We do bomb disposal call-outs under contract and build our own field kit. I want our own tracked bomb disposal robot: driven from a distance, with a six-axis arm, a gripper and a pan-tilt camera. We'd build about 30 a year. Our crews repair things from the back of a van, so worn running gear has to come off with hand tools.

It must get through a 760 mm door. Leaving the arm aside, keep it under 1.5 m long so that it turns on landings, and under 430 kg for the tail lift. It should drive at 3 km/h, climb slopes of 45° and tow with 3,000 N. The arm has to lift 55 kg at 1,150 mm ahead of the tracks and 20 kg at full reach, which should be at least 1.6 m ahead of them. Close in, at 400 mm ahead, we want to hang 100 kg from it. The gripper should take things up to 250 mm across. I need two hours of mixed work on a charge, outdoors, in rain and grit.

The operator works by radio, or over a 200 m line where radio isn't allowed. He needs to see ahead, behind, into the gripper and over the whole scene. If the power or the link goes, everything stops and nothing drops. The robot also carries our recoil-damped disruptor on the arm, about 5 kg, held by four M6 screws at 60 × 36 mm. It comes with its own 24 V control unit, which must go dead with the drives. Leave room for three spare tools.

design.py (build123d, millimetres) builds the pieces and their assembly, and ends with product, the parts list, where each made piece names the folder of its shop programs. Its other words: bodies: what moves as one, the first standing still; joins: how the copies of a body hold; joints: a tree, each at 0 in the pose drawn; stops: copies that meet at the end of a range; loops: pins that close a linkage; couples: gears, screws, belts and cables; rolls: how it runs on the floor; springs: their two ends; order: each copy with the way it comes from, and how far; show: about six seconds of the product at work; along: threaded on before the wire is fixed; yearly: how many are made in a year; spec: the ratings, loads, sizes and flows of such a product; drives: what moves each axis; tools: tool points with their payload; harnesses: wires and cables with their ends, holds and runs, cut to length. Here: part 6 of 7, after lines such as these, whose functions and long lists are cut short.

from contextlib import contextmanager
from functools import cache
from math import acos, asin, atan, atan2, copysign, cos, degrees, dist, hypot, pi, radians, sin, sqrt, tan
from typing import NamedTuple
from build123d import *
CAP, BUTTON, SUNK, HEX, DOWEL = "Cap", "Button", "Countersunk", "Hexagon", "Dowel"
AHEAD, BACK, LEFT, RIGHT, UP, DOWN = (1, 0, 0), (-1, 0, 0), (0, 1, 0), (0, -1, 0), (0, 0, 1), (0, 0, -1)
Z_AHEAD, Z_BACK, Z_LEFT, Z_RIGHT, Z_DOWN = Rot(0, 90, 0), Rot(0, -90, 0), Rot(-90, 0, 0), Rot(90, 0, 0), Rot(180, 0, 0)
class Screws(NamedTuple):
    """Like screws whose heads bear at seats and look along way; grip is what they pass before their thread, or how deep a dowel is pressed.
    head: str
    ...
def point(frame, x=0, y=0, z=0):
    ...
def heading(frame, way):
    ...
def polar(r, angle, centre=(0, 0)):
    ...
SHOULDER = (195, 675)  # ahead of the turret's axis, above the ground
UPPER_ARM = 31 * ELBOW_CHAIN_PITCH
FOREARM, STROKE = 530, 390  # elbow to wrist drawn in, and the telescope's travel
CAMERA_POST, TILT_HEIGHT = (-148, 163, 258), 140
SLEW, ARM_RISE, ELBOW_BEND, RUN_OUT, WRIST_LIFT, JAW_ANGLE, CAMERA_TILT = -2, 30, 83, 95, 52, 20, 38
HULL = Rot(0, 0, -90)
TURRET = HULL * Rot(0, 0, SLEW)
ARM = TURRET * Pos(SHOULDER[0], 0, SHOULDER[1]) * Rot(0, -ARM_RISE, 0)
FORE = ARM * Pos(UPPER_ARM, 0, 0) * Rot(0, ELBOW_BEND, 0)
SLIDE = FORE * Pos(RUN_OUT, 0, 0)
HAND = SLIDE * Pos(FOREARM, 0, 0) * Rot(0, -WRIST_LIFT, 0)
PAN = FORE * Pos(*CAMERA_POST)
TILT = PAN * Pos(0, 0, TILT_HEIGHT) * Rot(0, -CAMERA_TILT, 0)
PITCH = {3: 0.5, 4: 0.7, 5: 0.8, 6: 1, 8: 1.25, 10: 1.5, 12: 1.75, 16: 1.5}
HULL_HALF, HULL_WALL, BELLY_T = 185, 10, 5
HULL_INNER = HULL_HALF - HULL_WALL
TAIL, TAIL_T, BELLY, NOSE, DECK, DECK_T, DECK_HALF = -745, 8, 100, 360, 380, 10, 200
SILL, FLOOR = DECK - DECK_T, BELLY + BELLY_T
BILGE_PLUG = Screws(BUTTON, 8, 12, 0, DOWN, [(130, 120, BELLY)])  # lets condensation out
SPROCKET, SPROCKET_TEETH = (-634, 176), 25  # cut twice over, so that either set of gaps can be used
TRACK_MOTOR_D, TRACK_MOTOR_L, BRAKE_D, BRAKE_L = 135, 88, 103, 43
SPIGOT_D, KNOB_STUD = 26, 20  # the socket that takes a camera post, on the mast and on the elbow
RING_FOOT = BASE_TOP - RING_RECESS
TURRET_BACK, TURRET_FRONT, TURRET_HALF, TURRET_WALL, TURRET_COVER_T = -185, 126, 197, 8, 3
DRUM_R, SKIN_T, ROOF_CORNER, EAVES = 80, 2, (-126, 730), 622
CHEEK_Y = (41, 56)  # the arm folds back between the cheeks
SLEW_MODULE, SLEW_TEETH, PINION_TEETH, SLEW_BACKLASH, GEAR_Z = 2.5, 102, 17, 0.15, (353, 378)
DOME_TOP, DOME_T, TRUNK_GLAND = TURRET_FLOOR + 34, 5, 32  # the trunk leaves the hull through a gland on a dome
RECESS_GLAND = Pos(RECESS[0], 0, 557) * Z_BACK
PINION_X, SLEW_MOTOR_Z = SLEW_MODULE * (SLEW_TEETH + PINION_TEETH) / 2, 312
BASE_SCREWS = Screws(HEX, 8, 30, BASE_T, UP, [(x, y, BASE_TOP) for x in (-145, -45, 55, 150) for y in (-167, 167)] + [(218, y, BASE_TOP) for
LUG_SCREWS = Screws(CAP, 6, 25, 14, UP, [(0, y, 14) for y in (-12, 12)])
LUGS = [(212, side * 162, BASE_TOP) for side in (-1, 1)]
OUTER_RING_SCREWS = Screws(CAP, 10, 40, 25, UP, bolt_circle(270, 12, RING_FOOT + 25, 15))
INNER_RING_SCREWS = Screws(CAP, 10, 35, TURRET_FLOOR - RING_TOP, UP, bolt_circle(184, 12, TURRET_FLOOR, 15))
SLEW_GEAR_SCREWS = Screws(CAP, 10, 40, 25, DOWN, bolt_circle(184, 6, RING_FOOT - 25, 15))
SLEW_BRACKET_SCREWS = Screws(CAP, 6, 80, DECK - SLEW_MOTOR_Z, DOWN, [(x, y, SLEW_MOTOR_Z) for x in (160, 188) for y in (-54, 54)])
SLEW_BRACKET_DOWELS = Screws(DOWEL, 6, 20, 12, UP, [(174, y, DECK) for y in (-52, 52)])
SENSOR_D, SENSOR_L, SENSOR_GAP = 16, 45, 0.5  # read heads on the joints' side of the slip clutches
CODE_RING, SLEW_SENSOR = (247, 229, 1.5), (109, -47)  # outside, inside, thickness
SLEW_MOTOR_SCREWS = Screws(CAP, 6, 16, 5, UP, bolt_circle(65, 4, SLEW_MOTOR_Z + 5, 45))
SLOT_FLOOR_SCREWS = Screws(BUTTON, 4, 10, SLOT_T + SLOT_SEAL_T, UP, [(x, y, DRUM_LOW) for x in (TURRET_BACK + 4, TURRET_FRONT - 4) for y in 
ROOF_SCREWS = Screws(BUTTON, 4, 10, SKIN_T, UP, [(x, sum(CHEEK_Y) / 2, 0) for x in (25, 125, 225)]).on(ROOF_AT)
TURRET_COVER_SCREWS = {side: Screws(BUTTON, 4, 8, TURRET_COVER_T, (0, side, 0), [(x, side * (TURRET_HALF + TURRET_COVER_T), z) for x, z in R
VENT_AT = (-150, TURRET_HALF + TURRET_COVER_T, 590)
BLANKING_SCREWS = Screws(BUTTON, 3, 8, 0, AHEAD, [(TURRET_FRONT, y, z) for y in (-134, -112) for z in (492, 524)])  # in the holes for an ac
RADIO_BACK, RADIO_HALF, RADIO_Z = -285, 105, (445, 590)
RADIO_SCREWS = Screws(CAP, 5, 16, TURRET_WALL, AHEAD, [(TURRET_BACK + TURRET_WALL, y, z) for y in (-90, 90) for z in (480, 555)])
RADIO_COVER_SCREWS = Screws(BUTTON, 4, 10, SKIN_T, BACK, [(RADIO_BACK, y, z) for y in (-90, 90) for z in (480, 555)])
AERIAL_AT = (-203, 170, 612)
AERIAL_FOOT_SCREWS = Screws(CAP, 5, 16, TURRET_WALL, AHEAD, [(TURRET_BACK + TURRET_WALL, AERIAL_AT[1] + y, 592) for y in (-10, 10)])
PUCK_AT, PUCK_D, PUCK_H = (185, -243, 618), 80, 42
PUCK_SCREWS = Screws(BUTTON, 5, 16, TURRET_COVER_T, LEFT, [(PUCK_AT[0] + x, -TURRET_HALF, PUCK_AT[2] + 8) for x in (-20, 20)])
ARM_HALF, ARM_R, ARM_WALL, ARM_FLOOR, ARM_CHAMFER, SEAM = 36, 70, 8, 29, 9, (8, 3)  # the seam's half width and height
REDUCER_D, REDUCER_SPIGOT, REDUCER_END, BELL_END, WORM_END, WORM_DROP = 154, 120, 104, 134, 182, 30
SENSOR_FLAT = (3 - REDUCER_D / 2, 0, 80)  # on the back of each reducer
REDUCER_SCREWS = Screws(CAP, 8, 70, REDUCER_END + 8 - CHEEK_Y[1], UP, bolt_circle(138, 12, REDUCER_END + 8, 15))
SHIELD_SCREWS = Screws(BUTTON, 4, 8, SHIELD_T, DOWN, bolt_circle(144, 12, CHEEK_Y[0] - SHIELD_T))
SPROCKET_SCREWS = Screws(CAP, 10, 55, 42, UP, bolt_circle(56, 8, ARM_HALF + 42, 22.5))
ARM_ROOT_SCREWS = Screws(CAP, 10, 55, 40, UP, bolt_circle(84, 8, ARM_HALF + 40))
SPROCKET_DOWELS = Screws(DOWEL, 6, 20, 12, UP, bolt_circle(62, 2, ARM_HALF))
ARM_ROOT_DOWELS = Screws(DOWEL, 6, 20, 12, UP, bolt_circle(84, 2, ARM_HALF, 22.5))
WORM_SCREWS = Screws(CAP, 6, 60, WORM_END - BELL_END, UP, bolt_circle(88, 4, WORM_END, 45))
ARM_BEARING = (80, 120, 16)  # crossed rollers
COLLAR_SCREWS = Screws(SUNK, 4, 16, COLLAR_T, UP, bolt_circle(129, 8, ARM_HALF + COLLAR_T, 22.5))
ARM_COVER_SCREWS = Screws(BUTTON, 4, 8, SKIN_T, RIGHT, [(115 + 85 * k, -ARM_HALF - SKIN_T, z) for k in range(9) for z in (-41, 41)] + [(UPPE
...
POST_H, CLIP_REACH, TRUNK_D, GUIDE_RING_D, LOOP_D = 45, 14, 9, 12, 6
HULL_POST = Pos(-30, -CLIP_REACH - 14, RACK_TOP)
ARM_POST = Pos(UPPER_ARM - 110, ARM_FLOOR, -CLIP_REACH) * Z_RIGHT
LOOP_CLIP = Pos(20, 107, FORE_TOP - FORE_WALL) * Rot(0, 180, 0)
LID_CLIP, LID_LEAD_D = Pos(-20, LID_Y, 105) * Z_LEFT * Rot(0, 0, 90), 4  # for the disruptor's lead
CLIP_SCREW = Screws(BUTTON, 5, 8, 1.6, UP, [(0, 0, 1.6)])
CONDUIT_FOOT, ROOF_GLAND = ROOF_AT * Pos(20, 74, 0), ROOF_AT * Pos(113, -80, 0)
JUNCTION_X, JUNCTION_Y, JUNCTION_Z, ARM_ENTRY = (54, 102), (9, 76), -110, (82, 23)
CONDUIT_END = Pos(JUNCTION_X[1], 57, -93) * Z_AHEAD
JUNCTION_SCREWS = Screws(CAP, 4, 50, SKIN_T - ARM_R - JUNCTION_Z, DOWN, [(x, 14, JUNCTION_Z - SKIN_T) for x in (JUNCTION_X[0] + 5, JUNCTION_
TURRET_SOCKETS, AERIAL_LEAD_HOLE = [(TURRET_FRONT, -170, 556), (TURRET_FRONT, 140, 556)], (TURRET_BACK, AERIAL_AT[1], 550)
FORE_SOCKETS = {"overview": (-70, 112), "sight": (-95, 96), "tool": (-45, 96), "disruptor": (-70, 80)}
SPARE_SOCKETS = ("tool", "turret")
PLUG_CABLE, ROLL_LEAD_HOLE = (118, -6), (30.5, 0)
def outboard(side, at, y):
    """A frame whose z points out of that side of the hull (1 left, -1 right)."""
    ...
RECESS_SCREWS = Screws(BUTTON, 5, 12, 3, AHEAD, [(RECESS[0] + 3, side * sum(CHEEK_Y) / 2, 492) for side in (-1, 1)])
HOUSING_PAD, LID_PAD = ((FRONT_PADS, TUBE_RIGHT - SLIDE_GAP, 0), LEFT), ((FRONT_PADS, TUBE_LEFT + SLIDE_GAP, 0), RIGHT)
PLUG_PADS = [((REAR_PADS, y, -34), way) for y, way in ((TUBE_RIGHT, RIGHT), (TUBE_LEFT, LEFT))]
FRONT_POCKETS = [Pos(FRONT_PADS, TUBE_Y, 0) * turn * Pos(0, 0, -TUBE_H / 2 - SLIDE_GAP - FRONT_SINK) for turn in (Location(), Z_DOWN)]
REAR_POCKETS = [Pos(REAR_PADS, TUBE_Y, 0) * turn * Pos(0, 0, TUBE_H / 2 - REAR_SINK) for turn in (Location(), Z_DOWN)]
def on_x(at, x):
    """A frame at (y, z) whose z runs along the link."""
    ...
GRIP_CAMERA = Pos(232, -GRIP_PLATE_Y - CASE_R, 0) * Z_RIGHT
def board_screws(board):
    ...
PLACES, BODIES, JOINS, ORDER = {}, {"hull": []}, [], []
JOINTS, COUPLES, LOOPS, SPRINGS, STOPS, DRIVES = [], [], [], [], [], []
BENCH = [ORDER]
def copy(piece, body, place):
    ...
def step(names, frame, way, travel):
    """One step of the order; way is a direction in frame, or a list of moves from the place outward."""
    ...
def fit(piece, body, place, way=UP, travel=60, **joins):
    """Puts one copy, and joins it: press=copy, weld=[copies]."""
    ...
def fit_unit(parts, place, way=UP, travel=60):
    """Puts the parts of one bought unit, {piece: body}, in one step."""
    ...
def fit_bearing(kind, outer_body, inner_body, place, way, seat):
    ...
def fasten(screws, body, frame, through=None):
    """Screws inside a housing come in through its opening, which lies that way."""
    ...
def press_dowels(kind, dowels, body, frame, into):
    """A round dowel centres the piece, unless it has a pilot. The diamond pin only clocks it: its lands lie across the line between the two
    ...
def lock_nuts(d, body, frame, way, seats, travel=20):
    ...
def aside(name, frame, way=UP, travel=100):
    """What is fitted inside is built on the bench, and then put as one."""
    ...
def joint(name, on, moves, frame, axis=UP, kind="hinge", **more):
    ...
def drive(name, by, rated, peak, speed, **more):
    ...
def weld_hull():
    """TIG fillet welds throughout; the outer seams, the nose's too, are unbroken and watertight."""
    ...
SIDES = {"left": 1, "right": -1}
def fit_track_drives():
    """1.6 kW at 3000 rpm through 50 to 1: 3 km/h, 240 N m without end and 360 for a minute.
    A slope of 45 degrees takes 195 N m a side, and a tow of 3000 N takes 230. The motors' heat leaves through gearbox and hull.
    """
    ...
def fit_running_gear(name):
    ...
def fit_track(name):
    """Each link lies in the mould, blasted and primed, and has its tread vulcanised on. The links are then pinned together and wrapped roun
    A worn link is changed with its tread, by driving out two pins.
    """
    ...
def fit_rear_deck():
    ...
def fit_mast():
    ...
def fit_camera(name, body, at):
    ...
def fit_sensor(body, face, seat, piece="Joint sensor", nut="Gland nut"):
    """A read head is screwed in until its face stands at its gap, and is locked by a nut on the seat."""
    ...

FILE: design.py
def fit_slewing_gear():
    """150 W through 200 to 1 and the 6 to 1 pinion stage."""
    at = HULL * Pos(PINION_X, 0, 0)
    mesh = Rot(0, 0, -SLEW * SLEW_TEETH / PINION_TEETH)
    fit("Turret base seal", "hull", HULL, UP, 10)
    with aside("slewing gear", HULL, UP, 300):
        fit("Pinion bush", "hull", at * Pos(0, 0, DECK) * Z_DOWN, UP, 15, press=fit("Turret base", "hull", HULL))
        fit_unit({"Slewing bearing outer ring": "hull"}, HULL)
        BENCH[-1][-1]["put"].append(copy("Slewing bearing inner ring", "turret", TURRET))
        fasten(OUTER_RING_SCREWS, "hull", HULL)
        gear = fit("Slewing gear", "turret", TURRET, DOWN)
        fasten(SLEW_GEAR_SCREWS, "turret", TURRET)
        fit("Code ring", "turret", TURRET, DOWN, 20, glue=gear)
        with aside("slewing drive", HULL, DOWN):
            press_dowels("Flange", SLEW_BRACKET_DOWELS, "hull", HULL, fit("Slewing motor bracket", "hull", HULL))
            fit_sensor("hull", HULL * Pos(*SLEW_SENSOR, GEAR_Z[0] - CODE_RING[2] - SENSOR_GAP) * Z_DOWN, HULL * Pos(*SLEW_SENSOR, SLEW_MOTOR_Z + 12))
            motor = [copy("Slewing motor", "hull", at), copy("Slewing motor shaft", "slewing pinion", at * mesh)]
            step(motor, at, DOWN, 60)
            fasten(SLEW_MOTOR_SCREWS, "hull", at)
            with aside("slewing clutch", at, UP, 60):
                clutch = fit("Slewing clutch", "slewing pinion", at * mesh)
                pinion = fit("Slewing pinion", "slewing pinion", at * mesh * Pos(0, 0, GEAR_Z[0] - 1), press=clutch)
        fasten(SLEW_BRACKET_SCREWS, "hull", HULL)
        for lug in LUGS:
            fit("Accessory lug", "hull", HULL * Pos(*lug))
            fasten(LUG_SCREWS, "hull", HULL * Pos(*lug))
    fasten(BASE_SCREWS, "hull", HULL)
    joint("turret", "hull", "turret", TURRET * Pos(0, 0, RING_FOOT), range=[-205 - SLEW, 205 - SLEW])
    joint("slewing pinion", "hull", "slewing pinion", at * Pos(0, 0, SLEW_MOTOR_Z))
    COUPLES.append({"follows": "slewing pinion", "drive": "turret", "ratio": -SLEW_TEETH / PINION_TEETH, "between": [pinion, gear]})
    drive("turret", motor, 400, 520, 15, brake=True)


def fit_turret_frame():
    with aside("turret frame", TURRET):
        floor = fit("Turret floor", "turret", TURRET)
        fit("Turret spacer", "turret", TURRET, DOWN, weld=floor)
        fit("Trunk dome", "turret", TURRET, weld=floor)
        cheeks = [fit("Turret cheek", "turret", TURRET * Pos(0, y, 0), weld=floor) for y in (0, -sum(CHEEK_Y))]
        fit("Turret front", "turret", TURRET, AHEAD, 200, weld=[floor, *cheeks])
        fit("Turret back", "turret", TURRET, BACK, weld=[floor, *cheeks])
        fit_gland("trunk gland", "Trunk gland", TURRET * Pos(0, 0, DOME_TOP), DOME_T, "Trunk gland nut")
        fit("Radio", "turret", TURRET, BACK)
        fasten(RADIO_SCREWS, "turret", TURRET, UP)
        with aside("radio cover", TURRET, BACK, 110):
            cover = fit("Radio cover", "turret", TURRET)
            for y, way in ((RADIO_HALF - SKIN_T, LEFT), (-RADIO_HALF, RIGHT)):
                fit("Radio cover end", "turret", TURRET * Pos(0, y, 0), way, weld=cover)
        fasten(RADIO_COVER_SCREWS, "turret", TURRET)
    fasten(INNER_RING_SCREWS, "turret", TURRET)
    fit("Aerial foot", "turret", TURRET, BACK)
    fasten(AERIAL_FOOT_SCREWS, "turret", TURRET)
    fit("Data aerial", "turret", TURRET * Pos(*AERIAL_AT), UP, 20)
    with aside("camera recess", TURRET, AHEAD):
        fit("Camera recess", "turret", TURRET)  # its rim is sealed into the front wall with polyurethane
        fit_gland("recess gland", "Cable gland", TURRET * RECESS_GLAND, RECESS_SCREWS.grip, onward=[(0, 0, -40), (100, 0, 0)])
        fit_camera("driving camera", "turret", TURRET * FRONT_CAMERA)
    fasten(RECESS_SCREWS, "turret", TURRET)
    fasten(BLANKING_SCREWS, "turret", TURRET)


def fit_upper_arm():
    """The right half of the drum turns the arm. The left half turns the elbow, by a chain inside the arm.

    The load chart's worst case, 55 kg at 1150 ahead of the tracks, is 1120 N m about the shoulder. The chain is 1 to 1 and both reducers
    stand on the turret, so they share it: the elbow's holds the forearm's 580 N m, and the shoulder's the other 540.
    Each flange has a round dowel and a diamond pin. Its eight M10, at 32 kN and a friction of 0.15, hold 1070 N m on the circle of 56 and 1600 on 84 by themselves.
    """
    root, head = ARM * Z_LEFT, ARM * outboard(1, (UPPER_ARM, 0), 0)
    with aside("upper arm", TURRET, UP, 200):
        left = fit("Upper arm left", "upper arm", ARM)
        right = fit("Upper arm right", "upper arm", ARM, RIGHT, weld=left)
        fit("Elbow bush", "upper arm", head, UP, 70, press=right)
        sprockets = []
        for body, at in (("elbow input", root), ("forearm", head)):
            sprockets.append(fit("Elbow sprocket", body, at))
            JOINS.append([fit_bearing("Arm bearing", "upper arm", body, at * Pos(0, 0, ARM_HALF - ARM_BEARING[2]), UP, left), sprockets[-1], "press"])
        BENCH[-1].append({"put": [copy("Elbow chain", "upper arm", ARM)], "in_place": "threaded"})
        collar = fit("Elbow collar", "upper arm", head)
        fasten(COLLAR_SCREWS, "upper arm", head)
        fit("Elbow seal", "upper arm", head * Pos(0, 0, ARM_HALF), press=collar)
        for seat in BUFFERS:
            fit("Arm buffer", "upper arm", ARM * Pos(*seat) * Z_DOWN, UP, 12)
        fit_arm_electrics(left)
    joint("shoulder", "turret", "upper arm", ARM, LEFT, range=[-85 - (90 - ARM_RISE), 144 - (90 - ARM_RISE)])  # -85 to 144 from upright
    joint("elbow", "upper arm", "forearm", FORE, LEFT, range=[55 - 110 - ELBOW_BEND, 55 + 110 - ELBOW_BEND])  # 110 each way from a bend of 55
    joint("elbow input", "upper arm", "elbow input", ARM, LEFT)
    COUPLES.append({"follows": "elbow input", "drive": "elbow", "between": sprockets, "belt": "Elbow chain-1"})
    press_dowels("Flange", ARM_ROOT_DOWELS, "upper arm", ARM * Z_RIGHT, right)
    press_dowels("Flange", SPROCKET_DOWELS, "elbow input", root, sprockets[0])
    press_dowels("Flange", SPROCKET_DOWELS, "forearm", head, sprockets[1])
    for name, side, body, turns, screws in (("shoulder", -1, "upper arm", "shoulder", ARM_ROOT_SCREWS), ("elbow", 1, "elbow input", "elbow input", SPROCKET_SCREWS)):
        at, turning, rotor = TURRET * outboard(side, SHOULDER, 0), ARM * outboard(side, (0, 0), 0), f"{name} rotor"
        reducer = [copy("Arm reducer housing", "turret", at), copy("Arm reducer output", body, turning), copy("Arm reducer input", rotor, at)]
        step(reducer, at, UP, 60)
        fasten(screws, body, turning)
        fit_sensor("turret", at * Pos(-54 - SENSOR_GAP, *SENSOR_FLAT[1:]) * Z_BACK, at * Pos(*SENSOR_FLAT) * Z_BACK)
        fit("Clutch bell", "turret", at)
        fasten(REDUCER_SCREWS, "turret", at)
        fit("Arm clutch", rotor, at)
        motor = fit_unit({f"{name.title()} motor": "turret", f"{name.title()} motor shaft": rotor}, at)
        fasten(WORM_SCREWS, "turret", at)
        joint(rotor, "turret", rotor, at * Pos(0, 0, REDUCER_END), (0, 0, side))
        COUPLES.append({"follows": rotor, "drive": turns, "ratio": -121, "between": [reducer[2], reducer[1]], "unit": True})
        if name == "shoulder":
            drive(name, motor, 850, 1030, 8, brake=True)
        else:
            drive(name, motor, 700, 1000, 10, brake=True, **{"with": "shoulder"})


def fit_drum_hoods():
    for name, side in SIDES.items():
        with aside(f"{name} drum hood", TURRET, (0, side, 0), 180):
            hood = fit(f"Drum hood {name}", "turret", TURRET)
            fit("Drum hood rim", "turret", TURRET * Pos(0, (5 - 2 * TURRET_HALF) * (side < 0), 0), (0, side, 0), weld=hood)
            if side < 0:
                at = TURRET * REAR_FOOT
                with aside("reversing camera on its foot", at):
                    foot = fit("Reversing camera foot", "turret", at)
                    for x, y, _ in REAR_FOOT_SCREWS.seats:
                        fit("Threaded insert", "turret", at * Pos(x, y, 0) * Z_DOWN, UP, 12, press=foot)  # knurled and set hot
                    fit_camera("reversing camera", "turret", at * REAR_CAMERA)
                fasten(REAR_FOOT_SCREWS, "turret", at)
            fit_hood_fittings(side)
        fasten(ROOF_SCREWS, "turret", TURRET * Pos(0, -sum(CHEEK_Y) * (side < 0), 0))


def close_turret():
    """Covers and lids are bedded on non-setting sealant. What rain gets into the turret leaves by the floor's drains."""
    with aside("left turret cover", TURRET, LEFT):
        vent = TURRET * Pos(*VENT_AT) * Z_LEFT
        fit("Turret cover left", "turret", TURRET)
        fit("Turret vent", "turret", vent, UP, 12)
        fit("Gland nut", "turret", vent * Pos(0, 0, -TURRET_COVER_T) * Z_DOWN, UP, 12)
    with aside("right turret cover", TURRET, RIGHT):
        fit("Turret cover right", "turret", TURRET)
        fit("Video aerial base", "turret", TURRET, RIGHT)
        fasten(PUCK_SCREWS, "turret", TURRET)
        fit("Video aerial", "turret", TURRET * Pos(*PUCK_AT))
    for screws in TURRET_COVER_SCREWS.values():
        fasten(screws, "turret", TURRET)


def fit_pad(body, frame, seat, way, holder):
    fit("Slide pad", body, frame * Plane(seat, z_dir=way).location, UP, 8, press=holder)

def fit_forearm():
    """200 W through 9 to 1 and a belt turn the lead screw at 330 rpm: 22 mm a second and 2700 N.

    Run out, with 55 kg and the forearm 45 degrees down, the front pad bears 5.4 kN and the rear one 4.9: under 4 MPa, where acetal takes 14 for good.
    At a dry friction of 0.2, drawing in then takes 2550 N.
    """
    with aside("forearm housing", FORE, LEFT):
        housing = fit("Forearm housing", "forearm", FORE)
        fit_pad("forearm", FORE, *HOUSING_PAD, housing)
    fasten(ELBOW_SCREWS, "forearm", FORE * Z_LEFT)
    fit_forearm_electrics(housing)
    lead, motor_at = FORE * on_x(LEAD_AT, 0), FORE * Pos(BLOCK_X[1], *TELESCOPE_MOTOR_AT) * Z_BACK
    with aside("telescope", FORE, LEFT):
        with aside("telescope drive", FORE):
            block = fit("Bearing block", "forearm", FORE)
            inner = [fit_bearing("Thrust bearing", "forearm", "lead screw", lead * Pos(0, 0, BLOCK_X[0]), DOWN, block)]
            fit("Bearing spacer", "lead screw", lead)
            inner.append(fit_bearing("Thrust bearing", "forearm", "lead screw", lead * Pos(0, 0, BLOCK_X[1] - THRUST_BEARING[2]), UP, block))
            screw = fit("Lead screw", "lead screw", lead, press=inner)
            face, seat = (FORE * Pos(sum(BLOCK_X) / 2, LEAD_AT[0], z) * Z_DOWN for z in (LEAD_AT[1] - 9 - SENSOR_GAP, BLOCK_Z[0]))
            fit_sensor("forearm", face, seat, "Lead screw sensor", "Sensor nut")
            motor = fit_unit({"Telescope motor": "forearm", "Telescope motor shaft": "telescope rotor"}, motor_at, DOWN)
            fasten(TELESCOPE_MOTOR_SCREWS, "forearm", motor_at)
            end = FORE * Pos(BLOCK_X[0], *LEAD_AT) * Z_BACK
            fit("Pulley key", "lead screw", end, LEFT, 8)
            pulleys = [fit("Slip pulley", "telescope rotor", motor_at * Pos(0, 0, BLOCK_X[1] - BLOCK_X[0]), press=motor[1]),
                       fit("Screw pulley", "lead screw", end)]
            fit("Pulley washer", "lead screw", end * Pos(0, 0, PULLEY_W))
            fasten(Screws(CAP, 6, 16, 3, UP, [(0, 0, PULLEY_W + 3)]), "lead screw", end)
            BENCH[-1].append({"put": [copy("Telescope belt", "forearm", FORE)], "in_place": "wound"})  # it goes on together with both pulleys
        with aside("telescope plug", FORE, AHEAD, 360):
            plug = fit("Telescope plug", "telescope", SLIDE)
            for spot in PLUG_PADS:
                fit_pad("telescope", SLIDE, *spot, plug)
            for pocket in REAR_POCKETS:
                fit("Rear pad shim", "telescope", SLIDE * pocket, UP, 8)
                fit("Rear wear pad", "telescope", SLIDE * pocket * Pos(0, 0, SHIM_T), UP, 8, press=plug)
            nut = fit("Lead nut", "telescope", SLIDE * on_x(LEAD_AT, PLUG_BACK), DOWN)
            fasten(NUT_SCREWS, "telescope", SLIDE * on_x(LEAD_AT, PLUG_BACK))
            fit_plug_clamp(plug)
        STOPS.append({"joint": "telescope", "at": STROKE - RUN_OUT, "between": [nut, fit("Lead screw stop", "lead screw", lead, UP, 20)]})
        fasten(LEAD_STOP_SCREW, "lead screw", lead)
        fit("Telescope tube", "telescope", SLIDE, AHEAD, 320)
        for screws in PLUG_SCREWS:
            fasten(screws, "telescope", SLIDE)
    fasten(BLOCK_SCREWS, "forearm", FORE)
    for piece, z in (("Front pad shim", 0), ("Front wear pad", SHIM_T)):
        step([copy(piece, "forearm", FORE * pocket * Pos(0, 0, z)) for pocket in FRONT_POCKETS], FORE, LEFT, 70)
    fit("Wiper", "forearm", FORE, AHEAD, 180)
    step([copy("Wiper spacer", "forearm", FORE * on_x(seat[1:], FORE_FRONT)) for seat in WIPER_SCREWS.seats], FORE, AHEAD, 10)
    fit("Wiper frame", "forearm", FORE, AHEAD, 180)
    fasten(WIPER_SCREWS, "forearm", FORE)
    fasten(FORE_BLANKS, "forearm", FORE)
    for seat in STUDS:
        fit("Accessory stud", "forearm", FORE * Pos(*seat), UP, 12)
    joint("telescope", "forearm", "telescope", SLIDE * Pos(0, TUBE_Y, 0), AHEAD, "slide", range=[-RUN_OUT, STROKE - RUN_OUT])
    joint("lead screw", "forearm", "lead screw", lead * Pos(0, 0, BLOCK_X[1]))
    joint("telescope rotor", "forearm", "telescope rotor", motor_at, DOWN)
    COUPLES.append({"follows": "lead screw", "drive": "telescope", "ratio": -360 / LEAD, "between": [screw, nut], "unit": True})
    COUPLES.append({"follows": "telescope rotor", "drive": "lead screw", "between": pulleys, "belt": "Telescope belt-1"})
    drive("telescope", motor, 2700, 3900, 22, brake=True)


def close_arm():
    with aside("forearm lid", FORE, LEFT):
        fit_pad("forearm", FORE, *LID_PAD, fit("Forearm lid", "forearm", FORE))
    fasten(LID_SCREWS, "forearm", FORE)
    fit_clip("lid clip", "Lead clip", LID_LEAD_D, "forearm", FORE * LID_CLIP)
    fit("Upper arm cover", "upper arm", ARM, RIGHT, 20)
    fasten(ARM_COVER_SCREWS, "upper arm", ARM)


def fit_gripper():
    """The motor turns a self-locking screw. Its nut works the forks of both inner links, and the outer links keep the fingers parallel.

    The peak of 12 N m gives 730 N at the fingers, and the screw keeps it without current; the rubber pads then hold 55 kg at a friction of 0.37.
    """
    axis = HAND * Z_AHEAD
    with aside("gripper base", HAND, AHEAD, 110):
        base = fit("Gripper base", "gripper", HAND)
        fit("Gripper tail bush", "gripper", axis * Pos(0, 0, GRIP_TAIL), DOWN, 20, press=base)
        motor = fit_unit({"Gripper motor": "gripper", "Gripper motor shaft": "gripper screw"}, axis * Pos(0, 0, GRIP_X), DOWN)
        fasten(GRIP_MOTOR_SCREWS, "gripper", axis)
        fit("Gripper needle bearing", "gripper", axis * Pos(0, 0, NEEDLE_X), UP, 20)
        screw = fit("Gripper screw", "gripper screw", axis)
    fasten(GRIP_SCREWS, "gripper", axis)
    with aside("gripper nut", HAND, AHEAD, 80):
        nut = fit("Gripper nut", "gripper nut", HAND * Pos(NUT_X, 0, 0))
        for z in (NUT_PIN_Z, -NUT_PIN_Z):
            fit("Nut pin", "gripper nut", HAND * outboard(1, (NUT_X, z), -LINK_HALF), UP, 30, press=nut)
    with aside("palm", HAND, AHEAD, 40):
        palm = fit("Palm block", "gripper", HAND)
        fit("Gripper bush", "gripper", axis * Pos(0, 0, PALM_X[0] + 10), DOWN, 30, press=palm)
        fit("Gripper thrust bearing", "gripper", axis * Pos(0, 0, PALM_X[0]), DOWN, 20)
    with aside("right gripper plate", HAND, RIGHT):
        plates = [fit("Gripper plate right", "gripper", HAND)]
        fit_camera("gripper camera", "gripper", HAND * GRIP_CAMERA)
    fasten(GRIP_PLATE_SCREWS[-1], "gripper", HAND)
    STOPS.append({"joint": "jaws", "at": NUT_OPEN - NUT_X, "between": [nut, palm]})
    joint("jaws", "gripper", "gripper nut", HAND * Pos(NUT_X, 0, 0), AHEAD, "slide", range=[NUT_SHUT - NUT_X, NUT_OPEN - NUT_X])  # shut to 300 open
    joint("gripper screw", "gripper", "gripper screw", axis * Pos(0, 0, GRIP_X))
    for name, half in (("upper", HAND), ("lower", HAND * Z_DOWN)):
        roots = {f"{name} {which} link": half * Pos(x, 0, z) * Rot(0, -JAW_ANGLE, 0) for which, (x, z) in (("inner", INNER_PIVOT), ("outer", OUTER_PIVOT))}
        inner, outer = roots
        finger, tip = f"{name} finger", roots[inner] * Pos(LINK_L, 0, 0) * Rot(0, JAW_ANGLE, 0)
        with aside(finger, roots[inner] * Rot(0, FORK_ANGLE, 0), UP, 70):
            steel = fit("Finger", finger, tip)
            for x in FINGER_PADS:
                fit("Finger pad", finger, tip * Pos(x, 0, -FINGER_FACE), DOWN, 10, glue=steel)
            for piece, (body, root) in zip(("Inner finger link", "Outer finger link"), roots.items()):
                link = fit(piece, body, root, BACK)
                fit("Finger pin", body, root * outboard(1, (LINK_L, 0), -LINK_HALF), UP, 30, press=link)
                joint(body, "gripper", body, root, RIGHT)
        joint(finger, inner, finger, tip, LEFT)
        LOOPS.append({"between": [finger, outer], "at": point(roots[outer], LINK_L), "axis": heading(half, LEFT)})
        LOOPS.append({"between": [inner, "gripper nut"], "type": "slot", "at": point(half, NUT_X, 0, NUT_PIN_Z), "axis": heading(half, LEFT), "along": heading(roots[inner] * Rot(0, FORK_ANGLE, 0), DOWN)})
    plates.append(fit("Gripper plate left", "gripper", HAND, LEFT))
    fasten(GRIP_PLATE_SCREWS[1], "gripper", HAND)
    for x, z in (INNER_PIVOT, OUTER_PIVOT):
        for k in (1, -1):
            fit("Link pin", "gripper", HAND * outboard(1, (x, k * z), -GRIP_PLATE_Y), UP, 46, press=plates)
    COUPLES.append({"follows": "gripper screw", "drive": "jaws", "ratio": -360 / PITCH[12], "between": [screw, nut]})
    drive("jaws", motor, 6800, 10200, 1.75, brake=True)


def fit_wrist():
    """Pitch: 100 W through 18 and 99 to 1. Roll: 90 W through 300 to 1, endless over a slip ring.

    55 kg at the tool point of a level gripper take 235 N m with the hand's own weight, within the pitch drive's rating.
    The reducer is centred by its pilot and clocked by a diamond pin; its eight M4, at 5 kN and a friction of 0.15, hold 315 N m by themselves.
    """
    wrist, axis = SLIDE * Pos(FOREARM, 0, 0), HAND * Z_AHEAD
    with aside("wrist", SLIDE, AHEAD, 140):
        with aside("hand", HAND):
            press_dowels("Wrist", HAND_DOWELS, "hand", HAND * Z_LEFT, fit("Hand body", "hand", HAND))
            with aside("roll spindle", HAND, AHEAD, 130):
                housing = fit("Roll housing", "hand", axis)
                inner = [fit_bearing("Roll bearing", "hand", "gripper", axis * Pos(0, 0, x), way, housing) for x, way in zip(ROLL_SEATS, (DOWN, UP))]
                spindle = fit("Roll spindle", "gripper", axis, UP, 190, press=inner)
                fit("Spindle circlip", "gripper", axis * Pos(0, 0, ROLL_SEATS[0] - 2), DOWN, 130, snap=spindle)
                JOINS.append([fit_unit({"Slip ring stator": "hand", "Slip ring rotor": "gripper"}, HAND, BACK, 90)[1], spindle, "press"])  # and its own set screws
                fit("Keyway ring", "gripper", axis * Pos(0, 0, HAND_X[0] + 5), DOWN, 35, press=spindle)
            fasten(ROLL_HOUSING_SCREWS, "hand", axis)
            fasten(SLIP_RING_SCREW, "hand", HAND)
            with aside("roll drive", HAND, BACK, 40):
                plate = fit("Roll motor plate", "hand", HAND)
                fit("Cable bush", "hand", HAND * on_x(ROLL_LEAD_HOLE, ROLL_MOTOR_X[1]), UP, 10, press=plate)
                roll = fit_unit({"Roll motor": "hand", "Roll motor shaft": "gripper"}, axis * Pos(0, 0, ROLL_MOTOR_X[1]), DOWN)
                fasten(ROLL_MOTOR_SCREWS, "hand", axis)
            fasten(MOTOR_PLATE_SCREWS, "hand", axis)
            fit("Hand cap", "hand", HAND, BACK, 130)
            fasten(HAND_CAP_SCREWS, "hand", axis)
            joint("wrist", "telescope", "hand", HAND, RIGHT, range=[-95 - WRIST_LIFT, 120 - WRIST_LIFT])
            joint("wrist roll", "hand", "gripper", axis * Pos(0, 0, ROLL_SEATS[1]))
            fit_gripper()
        with aside("wrist block", wrist, LEFT):
            press_dowels("Wrist", WRIST_DOWELS, "telescope", wrist * Z_LEFT, fit("Wrist block", "telescope", wrist))
            reducer = [copy("Wrist reducer housing", "telescope", wrist * Z_LEFT), copy("Wrist reducer output", "hand", HAND * Z_LEFT), copy("Wrist reducer input", "wrist rotor", wrist * Z_LEFT)]
            step(reducer, wrist, LEFT, 90)
            fasten(WRIST_REDUCER_SCREWS, "telescope", wrist * Z_LEFT)
        fasten(HAND_SCREWS, "hand", HAND * Z_LEFT)
        motor = fit_unit({"Wrist motor": "telescope", "Wrist motor shaft": "wrist rotor"}, wrist * Z_LEFT)
        fasten(WRIST_MOTOR_SCREWS, "telescope", wrist * Z_LEFT)
        fit("Wrist sensor", "telescope", wrist * Z_LEFT)
        fasten(WRIST_SENSOR_SCREWS, "telescope", wrist * Z_LEFT)
    for screws in TONGUE_SCREWS:
        fasten(screws, "telescope", SLIDE)
    fit("Wrist cover", "telescope", wrist, LEFT)
    fasten(WRIST_COVER_SCREWS, "telescope", wrist)
    joint("wrist rotor", "telescope", "wrist rotor", wrist * Pos(0, WRIST_FLOOR, 0), RIGHT)
    COUPLES.append({"follows": "wrist rotor", "drive": "wrist", "ratio": -99, "between": [reducer[2], reducer[1]], "unit": True})
    drive("wrist", motor, 240, 280, 10, brake=True)
    drive("wrist roll", roll, 50, 70, 60, brake=True)


def fit_overview_camera():
    fit("Camera bracket", "forearm", FORE)
    fasten(BRACKET_SCREWS, "forearm", FORE)
    prong = PAN * Pos(0, 0, TILT_HEIGHT) * TILT_SERVO
    with aside("overview camera", PAN, UP, 50):
        fork = fit("Camera fork", "camera fork", PAN)
        pan = fit_unit({"Camera servo output": "forearm", "Camera servo": "camera fork"}, PAN, DOWN)
        fasten(SERVO_CASE_SCREWS, "camera fork", PAN)
        fit("Camera post", "forearm", PAN, DOWN)
        fasten(POST_SCREWS, "forearm", PAN)
        with aside("camera head", PAN):
            head = fit("Camera head", "camera head", TILT)
            tilt = [copy("Camera servo output", "camera fork", prong), copy("Camera servo", "camera head", TILT * TILT_SERVO)]
            step(tilt, TILT, LEFT, 50)
            fasten(SERVO_CASE_SCREWS, "camera head", TILT * TILT_SERVO)
        fasten(TILT_SCREWS, "camera fork", prong)
        fit("Tilt pin", "camera fork", PAN * outboard(1, (0, TILT_HEIGHT), -FORK_HALF), DOWN, 30, press=fork)
        for side, screws in FORK_COVER_SCREWS.items():
            fit("Fork cover", "camera fork", PAN * Rot(0, 0, 90 - 90 * side), LEFT)
            fasten(screws, "camera fork", PAN)
    fit("Overview camera", "camera head", TILT * on_x((0, 0), HEAD_X[1]), glue=head)
    for side in (1, -1):
        fit("Overview lamp", "camera head", TILT * on_x((side * HEAD_LAMPS[0], HEAD_LAMPS[1]), HEAD_X[1] + 2), glue=head)
    for face in (Z_LEFT, Z_BACK):
        fit("Locking knob", "forearm", FORE * Pos(*CAMERA_POST[:2], POST_FOOT - 12) * face * Pos(0, 0, SPIGOT_D / 2 - 0.03), UP, 25)
    joint("camera pan", "forearm", "camera fork", PAN, range=[-170, 170])
    joint("camera tilt", "camera fork", "camera head", TILT, RIGHT, range=[-80 - CAMERA_TILT, 80 - CAMERA_TILT])
    drive("camera pan", pan, 2, 3, 40)
    drive("camera tilt", tilt, 2, 3, 40)


def fit_disruptor():
    at = FORE * Pos(0, *BARREL_AT)
    for x, _, z in HOLDER_SCREWS.seats:
        fit("Holder stand off", "forearm", FORE * outboard(1, (x, z), LID_Y))
    with aside("disruptor", FORE, LEFT):
        fit("Holder plate", "forearm", FORE)
        for knob in HOLDER_KNOBS:
            fit("Locking knob", "forearm", FORE * knob * Pos(0, 0, -KNOB_STUD), UP, 25)
        unit = [copy(f"Disruptor {part}", "forearm", at) for part in ("cradle", "body", "yoke")] + [copy("Disruptor damper", "forearm", at * on_x(rod, 0)) for rod in RECOIL_RODS]
        step(unit, at, LEFT, 30)
        fasten(CRADLE_SCREWS, "forearm", FORE)
        step([copy("Sight", "forearm", at), copy("Sight lens", "forearm", at * on_x((0, SIGHT_RISE), 0))], at, UP, 30)
        fasten(SIGHT_SCREWS, "forearm", at)
    fasten(HOLDER_SCREWS, "forearm", FORE)


HOLDS, SOCKETS = {}, {}


def note_hold(name, how, holder, frame, at, along=AHEAD):
    HOLDS[name] = {how: holder, "at": point(frame, *at), "along": heading(frame, along)}


def fit_tie_mount(name, body, place, stuck_to, bundle, way=UP):
    note_hold(name, "tie", fit("Tie mount", body, place, way, 8, glue=stuck_to), place, (0, 0, 4.7 + bundle / 2))


def fit_clip(name, piece, bore, body, place, through=None):
    note_hold(name, "by", fit(piece, body, place, UP, 12), place, (0, CLIP_REACH, bore / 2 + 2.2))
    fasten(CLIP_SCREW, body, place, through)


def fit_cable_post(name, body, place):
    fit("Cable post", body, place, UP, 10)
    fit_clip(name, "Trunk clip", TRUNK_D, body, place * Pos(0, 0, POST_H))


def fit_gland(name, piece, place, wall, nut="Gland nut", onward=()):
    """Off its thread, the nut leaves by the onward moves."""
    note_hold(name, "by", fit(piece, "turret", place, UP, 15), place, (0, 0, 12), UP)
    step([copy(nut, "turret", place * Pos(0, 0, -wall) * Z_DOWN)], Location(), [heading(place, (0, 0, -12)), *[heading(TURRET, move) for move in onward]], 0)


def fit_socket(name, body, place):
    SOCKETS[name] = fit("Accessory socket", body, place, UP, 12), place
    if name in SPARE_SOCKETS:
        fit("Socket cap", body, place, UP, 12, press=SOCKETS[name][0])


def fit_board(board, body, frame):
    at, screws = frame * BOARD_AT[board], board_screws(board)
    step([copy("Board spacer", body, at * Pos(x, y, 0)) for x, y, _ in screws.seats], at, UP, 20)
    fit(board, body, at * Pos(0, 0, SPACER_H))
    fasten(screws, body, at)


BATTERIES = [HULL * Pos(x, 0, FLOOR) * Rot(0, 0, 180 * k) for k, x in enumerate(BATTERY_X)]
PLUS_POLE = HULL * Pos(BATTERY_X[1] - BATTERY_POLE[0], BATTERY_POLE[1], BATTERY_TOP + 6) * Rot(0, 0, 225)


def fit_hull_electrics():
    for side in SIDES.values():
        at = HULL * outboard(side, AMPLIFIER_AT, HULL_HALF)
        fit("Track amplifier", "hull", at, [(10, 0, -60), (0, -200 * side, 0)])
        fasten(AMPLIFIER_SCREWS, "hull", at, UP)
    for piece, spot in (("Stop button", STOP_BUTTON_AT), ("Key switch", KEY_SWITCH_AT), ("Charging socket", CHARGE_SOCKET_AT)):
        at = HULL * Pos(*spot) * Z_BACK
        fit(piece, "hull", at)
        fit("Panel nut", "hull", at * Pos(0, 0, -TAIL_T) * Z_DOWN, UP, 35)
    fit("Breather", "hull", HULL * Pos(*BREATHER_AT) * Z_BACK, UP, 12)
    for name, spot in TAIL_SOCKETS.items():
        fit_socket(name, "hull", HULL * Pos(*spot) * Z_BACK)
    for name, side in SIDES.items():
        for k, (lane, (_, z, bundle, front)) in enumerate(item for item in LANES.items() if item[1][0] == side):
            for end, x in (("rear", LANE_REAR + k * LANE_STAGGER), ("front", front)):
                fit_tie_mount(f"{lane} {end}", "hull", HULL * outboard(side, (x, z), HULL_INNER) * Z_DOWN, f"Hull side {name}-1", bundle, [(0, 0, 50), (0, 100 * side, 0)])
    with aside("rack", HULL, [(0, 0, 45), (-380, 0, 0), (0, 0, 280)]):  # through the battery bay, so that the turret stays on
        fit("Rack plate", "hull", HULL)
        step([copy("Rack buffer", "hull", HULL * Pos(*foot, FLOOR)) for foot in RACK_FEET], HULL, DOWN, 20)
        fasten(RACK_SCREWS, "hull", HULL)
        for piece, at in zip(("Contactor", "Contactor", "DC converter"), (*CONTACTORS, CONVERTER)):
            fit(piece, "hull", HULL * at)
            fasten(UNIT_SCREWS, "hull", HULL * at)
        fit_board("Main board", "hull", HULL)
        fit_cable_post("hull post", "hull", HULL * HULL_POST)
    fasten(RACK_FOOT_SCREWS, "hull", HULL)
    fasten(BILGE_PLUG, "hull", HULL)
    rear_battery, front_battery = (copy("Battery", "hull", at) for at in BATTERIES)
    step([front_battery], HULL, [(BATTERY_X[0] - BATTERY_X[1], 0, 0), (0, 0, 300)], 0)
    step([rear_battery], HULL, UP, 300)
    fit("Pole fuse", "hull", PLUS_POLE)
    fit("Battery link", "hull", HULL * Pos(sum(BATTERY_X) / 2, -BATTERY_POLE[1], BATTERY_TOP + 6))
    for at in BATTERIES:
        fasten(POLE_BOLTS, "hull", at)
    fit("Battery strap", "hull", HULL, [(0, 0, 30), (-30, 0, 0), (0, 0, 80)])
    for x in BATTERY_STOPS:
        fit("Battery rod", "hull", HULL * Pos(x, 0, FLOOR + 228), UP, 300)
    lock_nuts(8, "hull", HULL, UP, [(x, 0, BATTERY_TOP + STRAP_T) for x in BATTERY_STOPS])
    with aside("fuse shelf", HULL):
        fit("Fuse shelf", "hull", HULL)
        for piece, at, screws in (("Fuse block", SUPPLY_BLOCK, UNIT_SCREWS), ("Fuse block", DRIVE_BLOCK, UNIT_SCREWS), ("Battery isolator", ISOLATOR, ISOLATOR_SCREWS)):
            fit(piece, "hull", HULL * at)
            fasten(screws, "hull", HULL * at)
    fasten(FUSE_SHELF_SCREWS, "hull", HULL)


def fit_turret_electrics():
    fit_board("Turret board", "turret", TURRET)
    fit("Aerial socket", "turret", TURRET * Pos(*TURRET_SOCKETS[0]) * Z_AHEAD, UP, 12)
    fit_socket("turret", "turret", TURRET * Pos(*TURRET_SOCKETS[1]) * Z_AHEAD)
    at = TURRET * Pos(*AERIAL_LEAD_HOLE) * Z_BACK
    note_hold("aerial bush", "by", fit("Coax relief", "turret", at, UP, 12, press="Turret back-1"), at, (0, 0, -2.5), UP)
    with aside("slot floor", TURRET, UP, 200):
        fit("Slot seal", "turret", TURRET, DOWN, 10, glue=fit("Slot floor", "turret", TURRET))
    fasten(SLOT_FLOOR_SCREWS, "turret", TURRET)
    for side in SIDES.values():
        fit("Reducer shield", "turret", TURRET * outboard(side, SHOULDER, 0), DOWN, 20)
        fasten(SHIELD_SCREWS, "turret", TURRET * outboard(side, SHOULDER, 0))


def fit_hood_fittings(side):
    name, piece, at = ("conduit foot", "Conduit fitting", TURRET * CONDUIT_FOOT) if side > 0 else ("roof gland", "Cable gland", TURRET * ROOF_GLAND)
    fit_gland(name, piece, at, SKIN_T)


def fit_arm_electrics(shell):
    """The trunk's last tie stands half the arm short of the elbow, so that its twist spreads over that length."""
    fit("Cable post", "upper arm", ARM * ARM_POST, UP, 10)
    fit("Guide ring", "upper arm", ARM * ARM_POST * Pos(0, 0, POST_H), UP, 12)
    fasten(CLIP_SCREW, "upper arm", ARM * ARM_POST * Pos(0, 0, POST_H))
    for k, x in enumerate((170, 300, 430), 1):
        fit_tie_mount(f"arm {k}", "upper arm", ARM * Pos(x, ARM_FLOOR, 0) * Z_RIGHT, shell, 8)


def fit_junction_box():
    fit("Trunk guard", "upper arm", ARM * Pos(*ARM_ENTRY), DOWN, 40, glue="Upper arm left-1")
    fit("Junction box", "upper arm", ARM, DOWN)
    note_hold("conduit end", "by", fit("Conduit fitting", "upper arm", ARM * CONDUIT_END, UP, 12), ARM * CONDUIT_END, (0, 0, 12), UP)
    fit("Junction lid", "upper arm", ARM, DOWN)
    fasten(JUNCTION_SCREWS, "upper arm", ARM)


def fit_forearm_electrics(housing):
    fit_board("Elbow board", "forearm", FORE)
    fit_tie_mount("elbow", "forearm", FORE * Pos(0, FORE_FLOOR, 52) * Z_LEFT * Rot(0, 0, 90), housing, 8)
    fit_tie_mount("behind the block", "forearm", FORE * Pos(-215, FORE_FLOOR, 55) * Z_LEFT * Rot(0, 0, 90), housing, 3)
    fit("Disruptor control unit", "forearm", FORE * CONTROL_UNIT, UP, 90)
    fasten(CONTROL_UNIT_SCREWS, "forearm", FORE * CONTROL_UNIT)
    fit_clip("loop clip", "Loop clip", LOOP_D, "forearm", FORE * LOOP_CLIP, heading(FORE, LEFT))
    for name, spot in FORE_SOCKETS.items():
        fit_socket(name, "forearm", FORE * SOCKET_FACE * Pos(*spot))


def fit_plug_clamp(plug):
    at = SLIDE * Pos(PLUG_BACK, *PLUG_CABLE) * Z_BACK
    note_hold("plug bush", "by", fit("Loop relief", "telescope", at, UP, 12, press=plug), at, (0, 0, -2.5), UP)


weld_hull()
fit_track_drives()
for side_name in SIDES:
    fit_running_gear(side_name)
    fit_track(side_name)
fit_hull_electrics()
fit_rear_deck()
fit_mast()
fit_slewing_gear()
fit_turret_frame()
fit_turret_electrics()
fit_upper_arm()
fit_drum_hoods()
fit_junction_box()
fit_forearm()
close_turret()
fit_wrist()
close_arm()
fit_overview_camera()
fit_disruptor()


# ---------------------------------------------------------------- wiring
# BATTERY  24 V, 85 Ah: two gel blocks in series, 200 A fuse on the plus pole, through the isolator to the supply block's fuses (drives 175 A, charger 20 A, logic 7.5 A).
#          The isolator and both fuse blocks stand right under the fuse cover, ahead of the hood.
# DRIVE    24 V, 160 A, behind two contactors in series, to the drive block's fuses (each track 100 A, arm 25 A).
#          Each contact of the stop button breaks one contactor's coil, and so does the main board when the link is lost.
#          Without DRIVE every spring brake applies, while cameras and radio stay live.
#          Each track amplifier works its motor, encoder and brake over three short leads, and hangs on the track bus.
#          It draws 80 A at most: over the rated torque the speed falls.
# +24V     the arm's share, 25 A: main board (slewing motor 10 A), turret board (shoulder 20 A, elbow 15 A, onward 15 A), elbow board
#          (telescope; disruptor's control unit 0.5 A; 7 A onward to wrist, roll and, over the slip ring, gripper). These motors hold their own CAN
#          amplifier, encoder and brake output, and the controller shares out the current.
#          Each amplifier but the roll's and the gripper's also reads an absolute sensor on the joint's side of its slip clutch, so a slip loses neither pose nor limits.
# VKEY     24 V, 6 A, behind the key switch: main board, contactor coils and DC converter.
# +12V     10 A at most from the converter. Each outlet has its fuse. Main board: track bus and fibre reel 2 A, mast 2.5 A.
#          Turret board: radio 3 A, both cameras 2 A, socket 1.5 A, onward 6.3 A.
#          Elbow board: overview head 2.5 A, gripper camera 1 A, sight 0.5 A, tool socket 1.5 A.
# The disruptor is worked by its maker's control unit, on the operator's separate commands over CAN. The unit's isolated output has
# a socket and a screened lead of its own. Its only supply comes through both contactors, so the stop button, the key switch
# and a lost link each leave it dead and safe; it starts up disarmed.
# Video and CAN run in screened twisted pairs in the trunks and the outside leads. Mini-Fit contacts are the 13 A kind, Micro-Fit the 8.5 A kind.
HARNESSES = []

CUT_LIST = {  # free lengths between ends and holds, run by run
    "Isolated plus": [146], "Battery plus": [155], "Battery minus": [255], "First contactor": [355], "Second contactor": [165], "Drive plus": [370],
    "Drive minus": [190], "Logic feed": [290], "Arm feed": [385], "Charging lead": [115, 85, 245], "Left track supply": [135, 82, 64],
    "Right track supply": [300, 82, 64], "Left motor phases": [86], "Left encoder": [75], "Left brake": [115], "Right motor phases": [86], "Right encoder": [75],
    "Right brake": [115], "Converter lead": [155], "Slewing motor lead": [260], "Turret sensor lead": [105], "Coils": [210, 230], "Switches": [455, 255, 230, 270],
    "Track bus": [296, 254, 385, 250], "Reel socket lead": [466, 255, 285], "Mast socket lead": [336, 212, 335], "Reel lead": [220, 205], "Fibre": [143],
    "Mast lead": [280, 166, 166, 1095], "Turret trunk": [85, 800, 245], "Radio lead": [320], "Turret socket lead": [275], "Driving camera lead": [285, 70],
    "Reversing camera lead": [550, 180], "Shoulder motor lead": [410], "Elbow motor lead": [210], "Shoulder sensor lead": [80], "Elbow sensor lead": [85],
    "Data aerial lead": [60, 175], "Video lead": [485], "Video aerial lead": [175], "Arm trunk": [290, 885, 260, 134, 134, 476, 140], "Telescope motor lead": [38],
    "Telescope sensor lead": [135, 165], "Overview socket lead": [110], "Sight socket lead": [80], "Tool socket lead": [80], "Control unit lead": [80],
    "Disruptor socket lead": [225], "Disruptor lead": [345, 160], "Sight lead": [315], "Overview lead": [505, 25, 200, 25, 60, 22, 65, 65], "Wrist trunk": [80, 400, 625],
    "Hand leads": [30, 43, 100, 22, 95], "Wrist sensor lead": [55], "Gripper tail": [140], "Gripper camera lead": [185],
}
HEAVY_RED, HEAVY_BLACK, CAN_HIGH, CAN_LOW, VIDEO, VIDEO_RETURN = "AWG16 PTFE red", "AWG16 PTFE black", "AWG26 PTFE yellow", "AWG26 PTFE green", "AWG26 PTFE white", "AWG26 PTFE grey"
THIN_PLUS, THIN_MINUS, SIGNAL = "AWG26 PTFE orange", "AWG26 PTFE black", 0.05
TRUNK_COLOURS, CAN_PAIR, VIDEO_PAIR = {"+24V": "red", "+12V": "orange", "GND": "black"}, ("yellow", "green"), ("white", "grey")
PORT_WIRES = [(THIN_PLUS, 1), (CAN_HIGH, SIGNAL), (VIDEO, SIGNAL), (THIN_MINUS, 1), (CAN_LOW, SIGNAL), (VIDEO_RETURN, SIGNAL)]
HEAD_PLUS, HEAD_MINUS = ("AWG24 PTFE orange", 1.8), ("AWG24 PTFE black", 1.8)  # for a pan-tilt head
HEAD_WIRES = [HEAD_PLUS, *PORT_WIRES[1:3], HEAD_MINUS, *PORT_WIRES[4:]]
FINE_PAIR = {"kind": "2x0.08 screened twisted pair robot cable", "d": 1.7}
CAMERA_PINS, BUS_PINS, ALL_PINS = (1, 3, 4, 6), (1, 2, 4, 5), range(1, 13)


def end(on, by, frame, at, out, row=None, **more):
    return {"on": on, "by": by, "at": point(frame, *at), "out": heading(frame, tuple(Vector(out).normalized())), **({"row": heading(frame, row)} if row else {}), **more}


def threaded(on, frame, at, out):
    """Wires that are soldered to a unit on the bench, and then led through the bores."""
    return end(on, "solder", frame, at, out, pitch=1.6, after=on)


def header(board, ref, **more):
    return {"board": f"{board} board-1", "ref": ref, "keyed": "by its label and length", **more}


def socket_tail(name):
    socket, place = SOCKETS[name]
    return end(socket, "lead", place, (0, 0, -8), DOWN)


def socket_plug(name, **more):
    socket, place = SOCKETS[name]
    return end(socket, "M12 8", place, (0, 0, 8), UP, fitted_in_place=True, keyed="by its label", **more)


def way(frame, *spots):
    return [point(frame, *spot) for spot in spots]


def breakout(name, frame, at, along):
    HOLDS[name] = {"at": point(frame, *at), "along": heading(frame, along)}


def nets_of(port):
    return HEADERS[port["board"][:-2]][port["ref"]][2][1]


def harness(name, after, ends, runs, wires=(), cables=()):
    """Each run is (cover, its ends, holds and points in turn); the free lengths come from the cut list."""
    lengths, laid, holds = iter(CUT_LIST.get(name, ())), [], {}
    for cover, *stations in runs:
        via = [item for station in stations[:-1] for item in ([station, next(lengths, 0)] if isinstance(station, str) else [station])] + stations[-1:]
        holds |= {station: HOLDS[station] for station in stations if isinstance(station, str) and station not in ends}
        laid.append({"via": via, "cover": cover} if cover else via)
    HARNESSES.append({"name": name, "after": after, "ends": ends, "holds": holds, "runs": laid, "wires": [list(wire) for wire in wires], "cables": list(cables)})


def lead(name, after, a, b, stations, *cores, cover=None):
    """From one end to another; a core is (net, pin at a, pin at b, wire, amps)."""
    harness(name, after, {"a": a, "b": b}, [(cover, "a", *stations, "b")], [(net, f"a.{i}", f"b.{k}", wire, amps) for net, i, k, wire, amps in cores])


def board_lead(name, after, port, far, stations, wires=PORT_WIRES, pins=ALL_PINS, cover="twisted"):
    used = [(pin, net, *wire) for pin, (net, wire) in enumerate(zip(nets_of(port), wires), 1) if pin in pins]
    loose = far["by"] in ("lead", "ferrule")
    lead(name, after, port, far, stations, *[(net, pin, k if loose else pin, wire, amps) for k, (pin, net, wire, amps) in enumerate(used, 1)], cover=cover)


def motor_wires(amps):
    return [*2 * [(HEAVY_RED, amps / 2)], (CAN_HIGH, SIGNAL), *2 * [(HEAVY_BLACK, amps / 2)], (CAN_LOW, SIGNAL)]


def screened_pair(a, b, *cores, kind="2x0.14 screened twisted pair robot cable", d=2.6, amps=SIGNAL):
    """A core is (net, pin at a, pin at b, colour). The screen goes to the plug's shell, or to a port's last pin."""
    return {"kind": kind, "d": d, "from": a, "to": b, "cores": [[net, str(i), str(k), colour, amps] for net, i, k, colour in cores]}


def plug_lead(name, after, plug, far, stations, port, wires=PORT_WIRES, pins=range(1, 7), **pair):
    """An outside lead, which carries on what a board's port brings: two supply wires and the screened pairs in one sleeve."""
    cores = {pin: (nets_of(port)[pin - 1], pin, k) for k, pin in enumerate(pins, 1)}
    harness(name, after, {"a": plug, "b": far}, [("sleeve", "a", *stations, "b")], [(net, f"a.{pin}", f"b.{k}", *wires[pin - 1]) for net, pin, k in (cores[1], cores[4])],
            [screened_pair("a", "b", (*cores[pin], first), (*cores[pin + 3], second), **pair) for pin, (first, second) in ((2, CAN_PAIR), (3, VIDEO_PAIR)) if pin in pins])


def sensor_lead(name, after, tail, plug, stations=()):
    lead(f"{name} sensor lead", after, tail, plug, stations,
         *[(f"{name}_{net}".upper(), pin, pin, wire, SIGNAL) for pin, (net, wire) in enumerate((("5V", THIN_PLUS), ("0V", THIN_MINUS), ("A", CAN_HIGH), ("B", CAN_LOW)), 1)], cover="twisted")


def sensor_tail(k, piece="Joint sensor", length=SENSOR_L):
    return end(f"{piece}-{k}", "lead", PLACES[piece][k - 1], (0, 0, length), UP)


def screened_pairs(nets):
    """CAN in one, and the picture with its own return in the other."""
    half = len(nets) // 2
    return [screened_pair("a", "b", *[(nets[pin - 1], pin, pin, colour) for pin, colour in zip((k, k + half), colours)]) for k, colours in ((half - 1, CAN_PAIR), (half, VIDEO_PAIR))]


def trunk(name, after, a, b, runs, size, amps):
    """Loose wires in a braid, which bear twisting; amps is what each wire of a net carries."""
    pins = [(pin, x, y) for pin, (x, y) in enumerate(zip(nets_of(a), nets_of(b)[:-1]), 1) if y in amps]
    harness(name, after, {"a": a, "b": b}, runs, [(x if x == y else f"{x}>{y}", f"a.{pin}", f"b.{pin}", f"{size} PTFE {TRUNK_COLOURS[y]}", amps[y]) for pin, x, y in pins], screened_pairs(nets_of(b)))


def helix(frame, r, z0, z1, first, last):
    steps = round(abs(last - first) / 45)
    return way(frame, *[(*polar(r, first + (last - first) * k / steps), z0 + (z1 - z0) * k / steps) for k in range(steps + 1)])


def chain(net, wire, amps, *pins):
    return [(net, a, b, wire, amps) for a, b in zip(pins, pins[1:])]


def wire_supply(after):
    def side_terminal(unit, at, face, y, row):
        return end(unit, "ferrule", HULL * at, (face[0] * UNIT_HALF, y, (UNIT_H + row * POLE_PITCH) / 2), face, UP, pitch=POLE_PITCH)

    def block(n, face, k, row=0):
        """Plus is the lower row, and minus the upper."""
        return side_terminal(f"Fuse block-{n}", (SUPPLY_BLOCK, DRIVE_BLOCK)[n - 1], face, WAYS[k], row)

    def contact(n, k):
        return end(f"Contactor-{n}", "ferrule", HULL * CONTACTORS[n - 1], (0, WAYS[k], UNIT_H), UP)

    plus = end("Pole fuse-1", "ferrule", PLUS_POLE, (POLE_FUSE[1], 0, 8), AHEAD)
    minus = end("Battery-1", "ring M8", HULL, (BATTERY_X[0] + BATTERY_POLE[0], BATTERY_POLE[1], BATTERY_TOP + 6), (-1, -3, 0), UP)
    switch_in, switch_out = (side_terminal("Battery isolator-1", ISOLATOR, face, 0, -1) for face in (BACK, AHEAD))
    for name, net, colour, a, b, spots in (
            ("Battery plus", "BATTERY", "red", plus, switch_in, [(-415, 40, 334), (-385, 3, 337)]),
            ("Isolated plus", "SWITCHED", "red", switch_out, block(1, AHEAD, 1, -1), [(-228, -39, 337)]),
            ("Battery minus", "GND", "black", minus, block(1, BACK, 0, 1), [(-445, 30, 330), (-415, -40, 340)]),
            ("First contactor", "FUSED", "red", block(1, AHEAD, 2, -1), contact(1, 3), [(-195, -85, 320), (-135, -10, 280), (-80, 40, 240)]),
            ("Second contactor", "BETWEEN", "red", contact(1, 0), contact(2, 3), [(-32, 82, 235)]),
            ("Drive plus", "DRIVE", "red", contact(2, 0), block(2, AHEAD, 1, -1), [(-25, 114, 265), (-170, 102, 305)]),
            ("Drive minus", "GND", "black", block(1, AHEAD, 0, 1), block(2, AHEAD, 3, 1), [(-215, 0, 356)])):
        lead(name, after, a, b, way(HULL, *spots), (net, 1, 1, f"50 mm2 silicone {colour}", 160))
    lead("Logic feed", after, block(1, AHEAD, 3), header("Main", "J1"), way(HULL, (-195, -112, 305), (-125, -65, 220)), ("VBAT", 1, 1, "AWG18 red", 6), ("GND", 2, 2, "AWG18 black", 6), cover="twisted")
    lead("Arm feed", after, block(2, AHEAD, 2), header("Main", "J4"), way(HULL, (-195, 65, 305), (-130, 10, 230), (-60, -45, 215)),
         *[(net, pole, pin, wire, 6.3) for net, pole, wire, pins in (("+24V", 1, HEAVY_RED, range(1, 5)), ("GND", 2, HEAVY_BLACK, range(5, 9))) for pin in pins], cover="ties")
    lead("Charging lead", after, block(1, BACK, 3), end("Charging socket-1", "solder", HULL * Pos(*CHARGE_SOCKET_AT), (36, 0, 0), AHEAD, LEFT, pitch=8),
         ["charge front", "charge rear", *way(HULL, (-575, -135, 335), (-640, -70, 328))], ("CHARGE", 1, 1, "4 mm2 flex red", 20), ("GND", 2, 2, "4 mm2 flex black", 20))
    for k, ((name, side), outlet, spots) in enumerate(zip(SIDES.items(), (0, 3), ([], [(-385, 20, 360), (-392, -110, 362)])), 1):
        port = end(f"Track amplifier-{k}", "ferrule", HULL, (AMPLIFIER_AT[0] + 51, side * (HULL_INNER - 20), AMPLIFIER_AT[1] + 38), AHEAD, LEFT, pitch=14)
        lead(f"{name.title()} track supply", "@rack", {**block(2, BACK, outlet), "after": after}, port, [*way(HULL, *spots), f"{name} front", f"{name} rear"],
             (f"DRIVE_{name.upper()}", 1, 1, "16 mm2 silicone red", 80), ("GND", 2, 2, "16 mm2 silicone black", 80))


def amplifier_port(side, port, by, **more):
    x, z = (middle + off for middle, off in zip(AMPLIFIER_AT, AMPLIFIER_PORTS[port]))
    return end(f"Track amplifier-{1 if side > 0 else 2}", by, HULL, (x, side * (HULL_INNER - AMPLIFIER_T), z), (0, -side, 0), AHEAD, **more)


def wire_hull(after):
    x, z = SPROCKET
    for k, (name, side) in enumerate(SIDES.items(), 1):
        motor, slant = f"Track motor-{k}", polar(1, 130)
        lead(f"{name.title()} motor phases", after, end(motor, "lead", HULL, (x, side * 96, z + TRACK_MOTOR_D / 2), UP, AHEAD, pitch=8), amplifier_port(side, "motor", "ferrule", pitch=12), [],
             *[(f"{name}_{phase}", pin, pin, f"16 mm2 silicone {colour}", 80) for pin, (phase, colour) in enumerate(zip("UVW", ("brown", "black", "grey")), 1)])
        at = polar(TRACK_MOTOR_D / 2, 130, SPROCKET)
        lead(f"{name.title()} encoder", after, end(motor, "lead", HULL, (at[0], side * 100, at[1]), (slant[0], 0, slant[1])), amplifier_port(side, "encoder", "Micro-Fit 2x3"), [],
             *[(f"{name}_{net}", pin, pin, wire, SIGNAL) for pin, (net, (wire, _)) in enumerate(zip(("5V", "A", "B", "0V", "NOT_A", "NOT_B"), PORT_WIRES), 1)], cover="twisted")
        lead(f"{name.title()} brake", after, end(f"Track brake-{k}", "lead", HULL, (x, side * 62, z + BRAKE_D / 2), UP), amplifier_port(side, "brake", "Micro-Fit 2x1"), way(HULL, (x - 22, side * 80, 275)),
             (f"{name}_BRAKE", 1, 1, "AWG20 red", 1), (f"{name}_BRAKE_RETURN", 2, 2, "AWG20 blue", 1), cover="twisted")
    board_lead("Converter lead", after, header("Main", "J2"), end("DC converter-1", "ferrule", HULL * CONVERTER, (0, 0, UNIT_H), UP, LEFT, pitch=12), way(HULL, (25, -75, 225)),
               [("AWG16 red", 5), ("AWG16 orange", 9), ("AWG16 black", 5), ("AWG16 black", 9)], cover=None)
    board_lead("Slewing motor lead", after, header("Main", "J9"), end("Slewing motor-1", "Mini-Fit 2x3", HULL, (PINION_X, -33, 200), RIGHT, UP), way(HULL, (10, -120, 205), (120, -110, 205)), motor_wires(7))
    sensor_lead("Turret", "@slewing drive", sensor_tail(1), end("Slewing motor-1", "JST GH 4", HULL, (PINION_X, -40.5, 250), RIGHT, UP), way(HULL, (120, -70, 262)))
    coils = {f"coil {channel}": end(f"Contactor-{k}", "lead", HULL * at, (0, -48, 34), RIGHT) for k, (channel, at) in enumerate(zip("AB", CONTACTORS), 1)}
    harness("Coils", after, {"board": header("Main", "J6"), **coils},
            [("twisted", "board", *way(HULL, (-85, -90, 195), (-62, -5, 205)), "coil A"), ("twisted", "board", *way(HULL, (-65, -90, 195), (-35, 0, 205)), "coil B")],
            [(f"{net}_{channel}", f"board.{k + 2 * j}", f"coil {channel}.{j + 1}", f"AWG18 PTFE {colour}", 0.3) for k, channel in enumerate("AB", 1) for j, (net, colour) in enumerate((("STOP", "red"), ("COIL", "blue")))])
    switches = {name: end(f"{piece}-1", "solder", HULL * Pos(*at), (36, 0, 0), AHEAD, LEFT, pitch=4) for name, piece, at in (("stop", "Stop button", STOP_BUTTON_AT), ("key", "Key switch", KEY_SWITCH_AT))}
    harness("Switches", after, {"board": header("Main", "J5", amps=8.5), **switches},
            [("braid", "board", *way(HULL, (-130, -80, 240), (-155, 40, 325), (-190, 135, 340)), "switches front", "switches rear"),
             *[("braid", "switches rear", *way(HULL, (-575, 130, 338)), name) for name in switches]],
            [("VBAT", "board.1", "key.1", "AWG18 PTFE red", 5.6), ("VKEY", "board.5", "key.2", "AWG18 PTFE violet", 5.6),
             *[(net, f"board.{pin}", f"stop.{k}", "AWG18 PTFE violet", 0.3) for k, (net, pin) in enumerate((("VKEY", 2), ("STOP_A", 6), ("VKEY", 3), ("STOP_B", 7)), 1)]])
    port = header("Main", "J7")
    harness("Track bus", after, {"board": port, **{name: amplifier_port(side, "bus", "Micro-Fit 2x3", keyed="by its label and length") for name, side in SIDES.items()}},
            [("twisted", "board", *way(HULL, (-100, -118, 250), (-175, -135, 320)), "bus front", "bus rear"),
             *[("twisted", "bus rear", *way(HULL, (-560, -125, 335), (-625, side * 80, 345)), name) for name, side in SIDES.items()]],
            [wire for pin in BUS_PINS for wire in chain(nets_of(port)[pin - 1], *PORT_WIRES[pin - 1], *[f"{name}.{pin}" for name in ("board", *SIDES)])])
    board_lead("Reel socket lead", after, header("Main", "J8"), socket_tail("reel"),
               [*way(HULL, (-100, -95, 260), (-150, 30, 315), (-195, 140, 326)), "reel front", point(HULL, -390, 166, 322), "reel rear", *way(HULL, (-570, 135, 328), (-690, 112, 310))])
    board_lead("Mast socket lead", after, header("Main", "J10"), socket_tail("mast"),
               [*way(HULL, (-90, -80, 240), (-175, -128, 310)), "mast front", "mast rear", *way(HULL, (-570, -135, 324), (-680, -40, 280))], HEAD_WIRES)
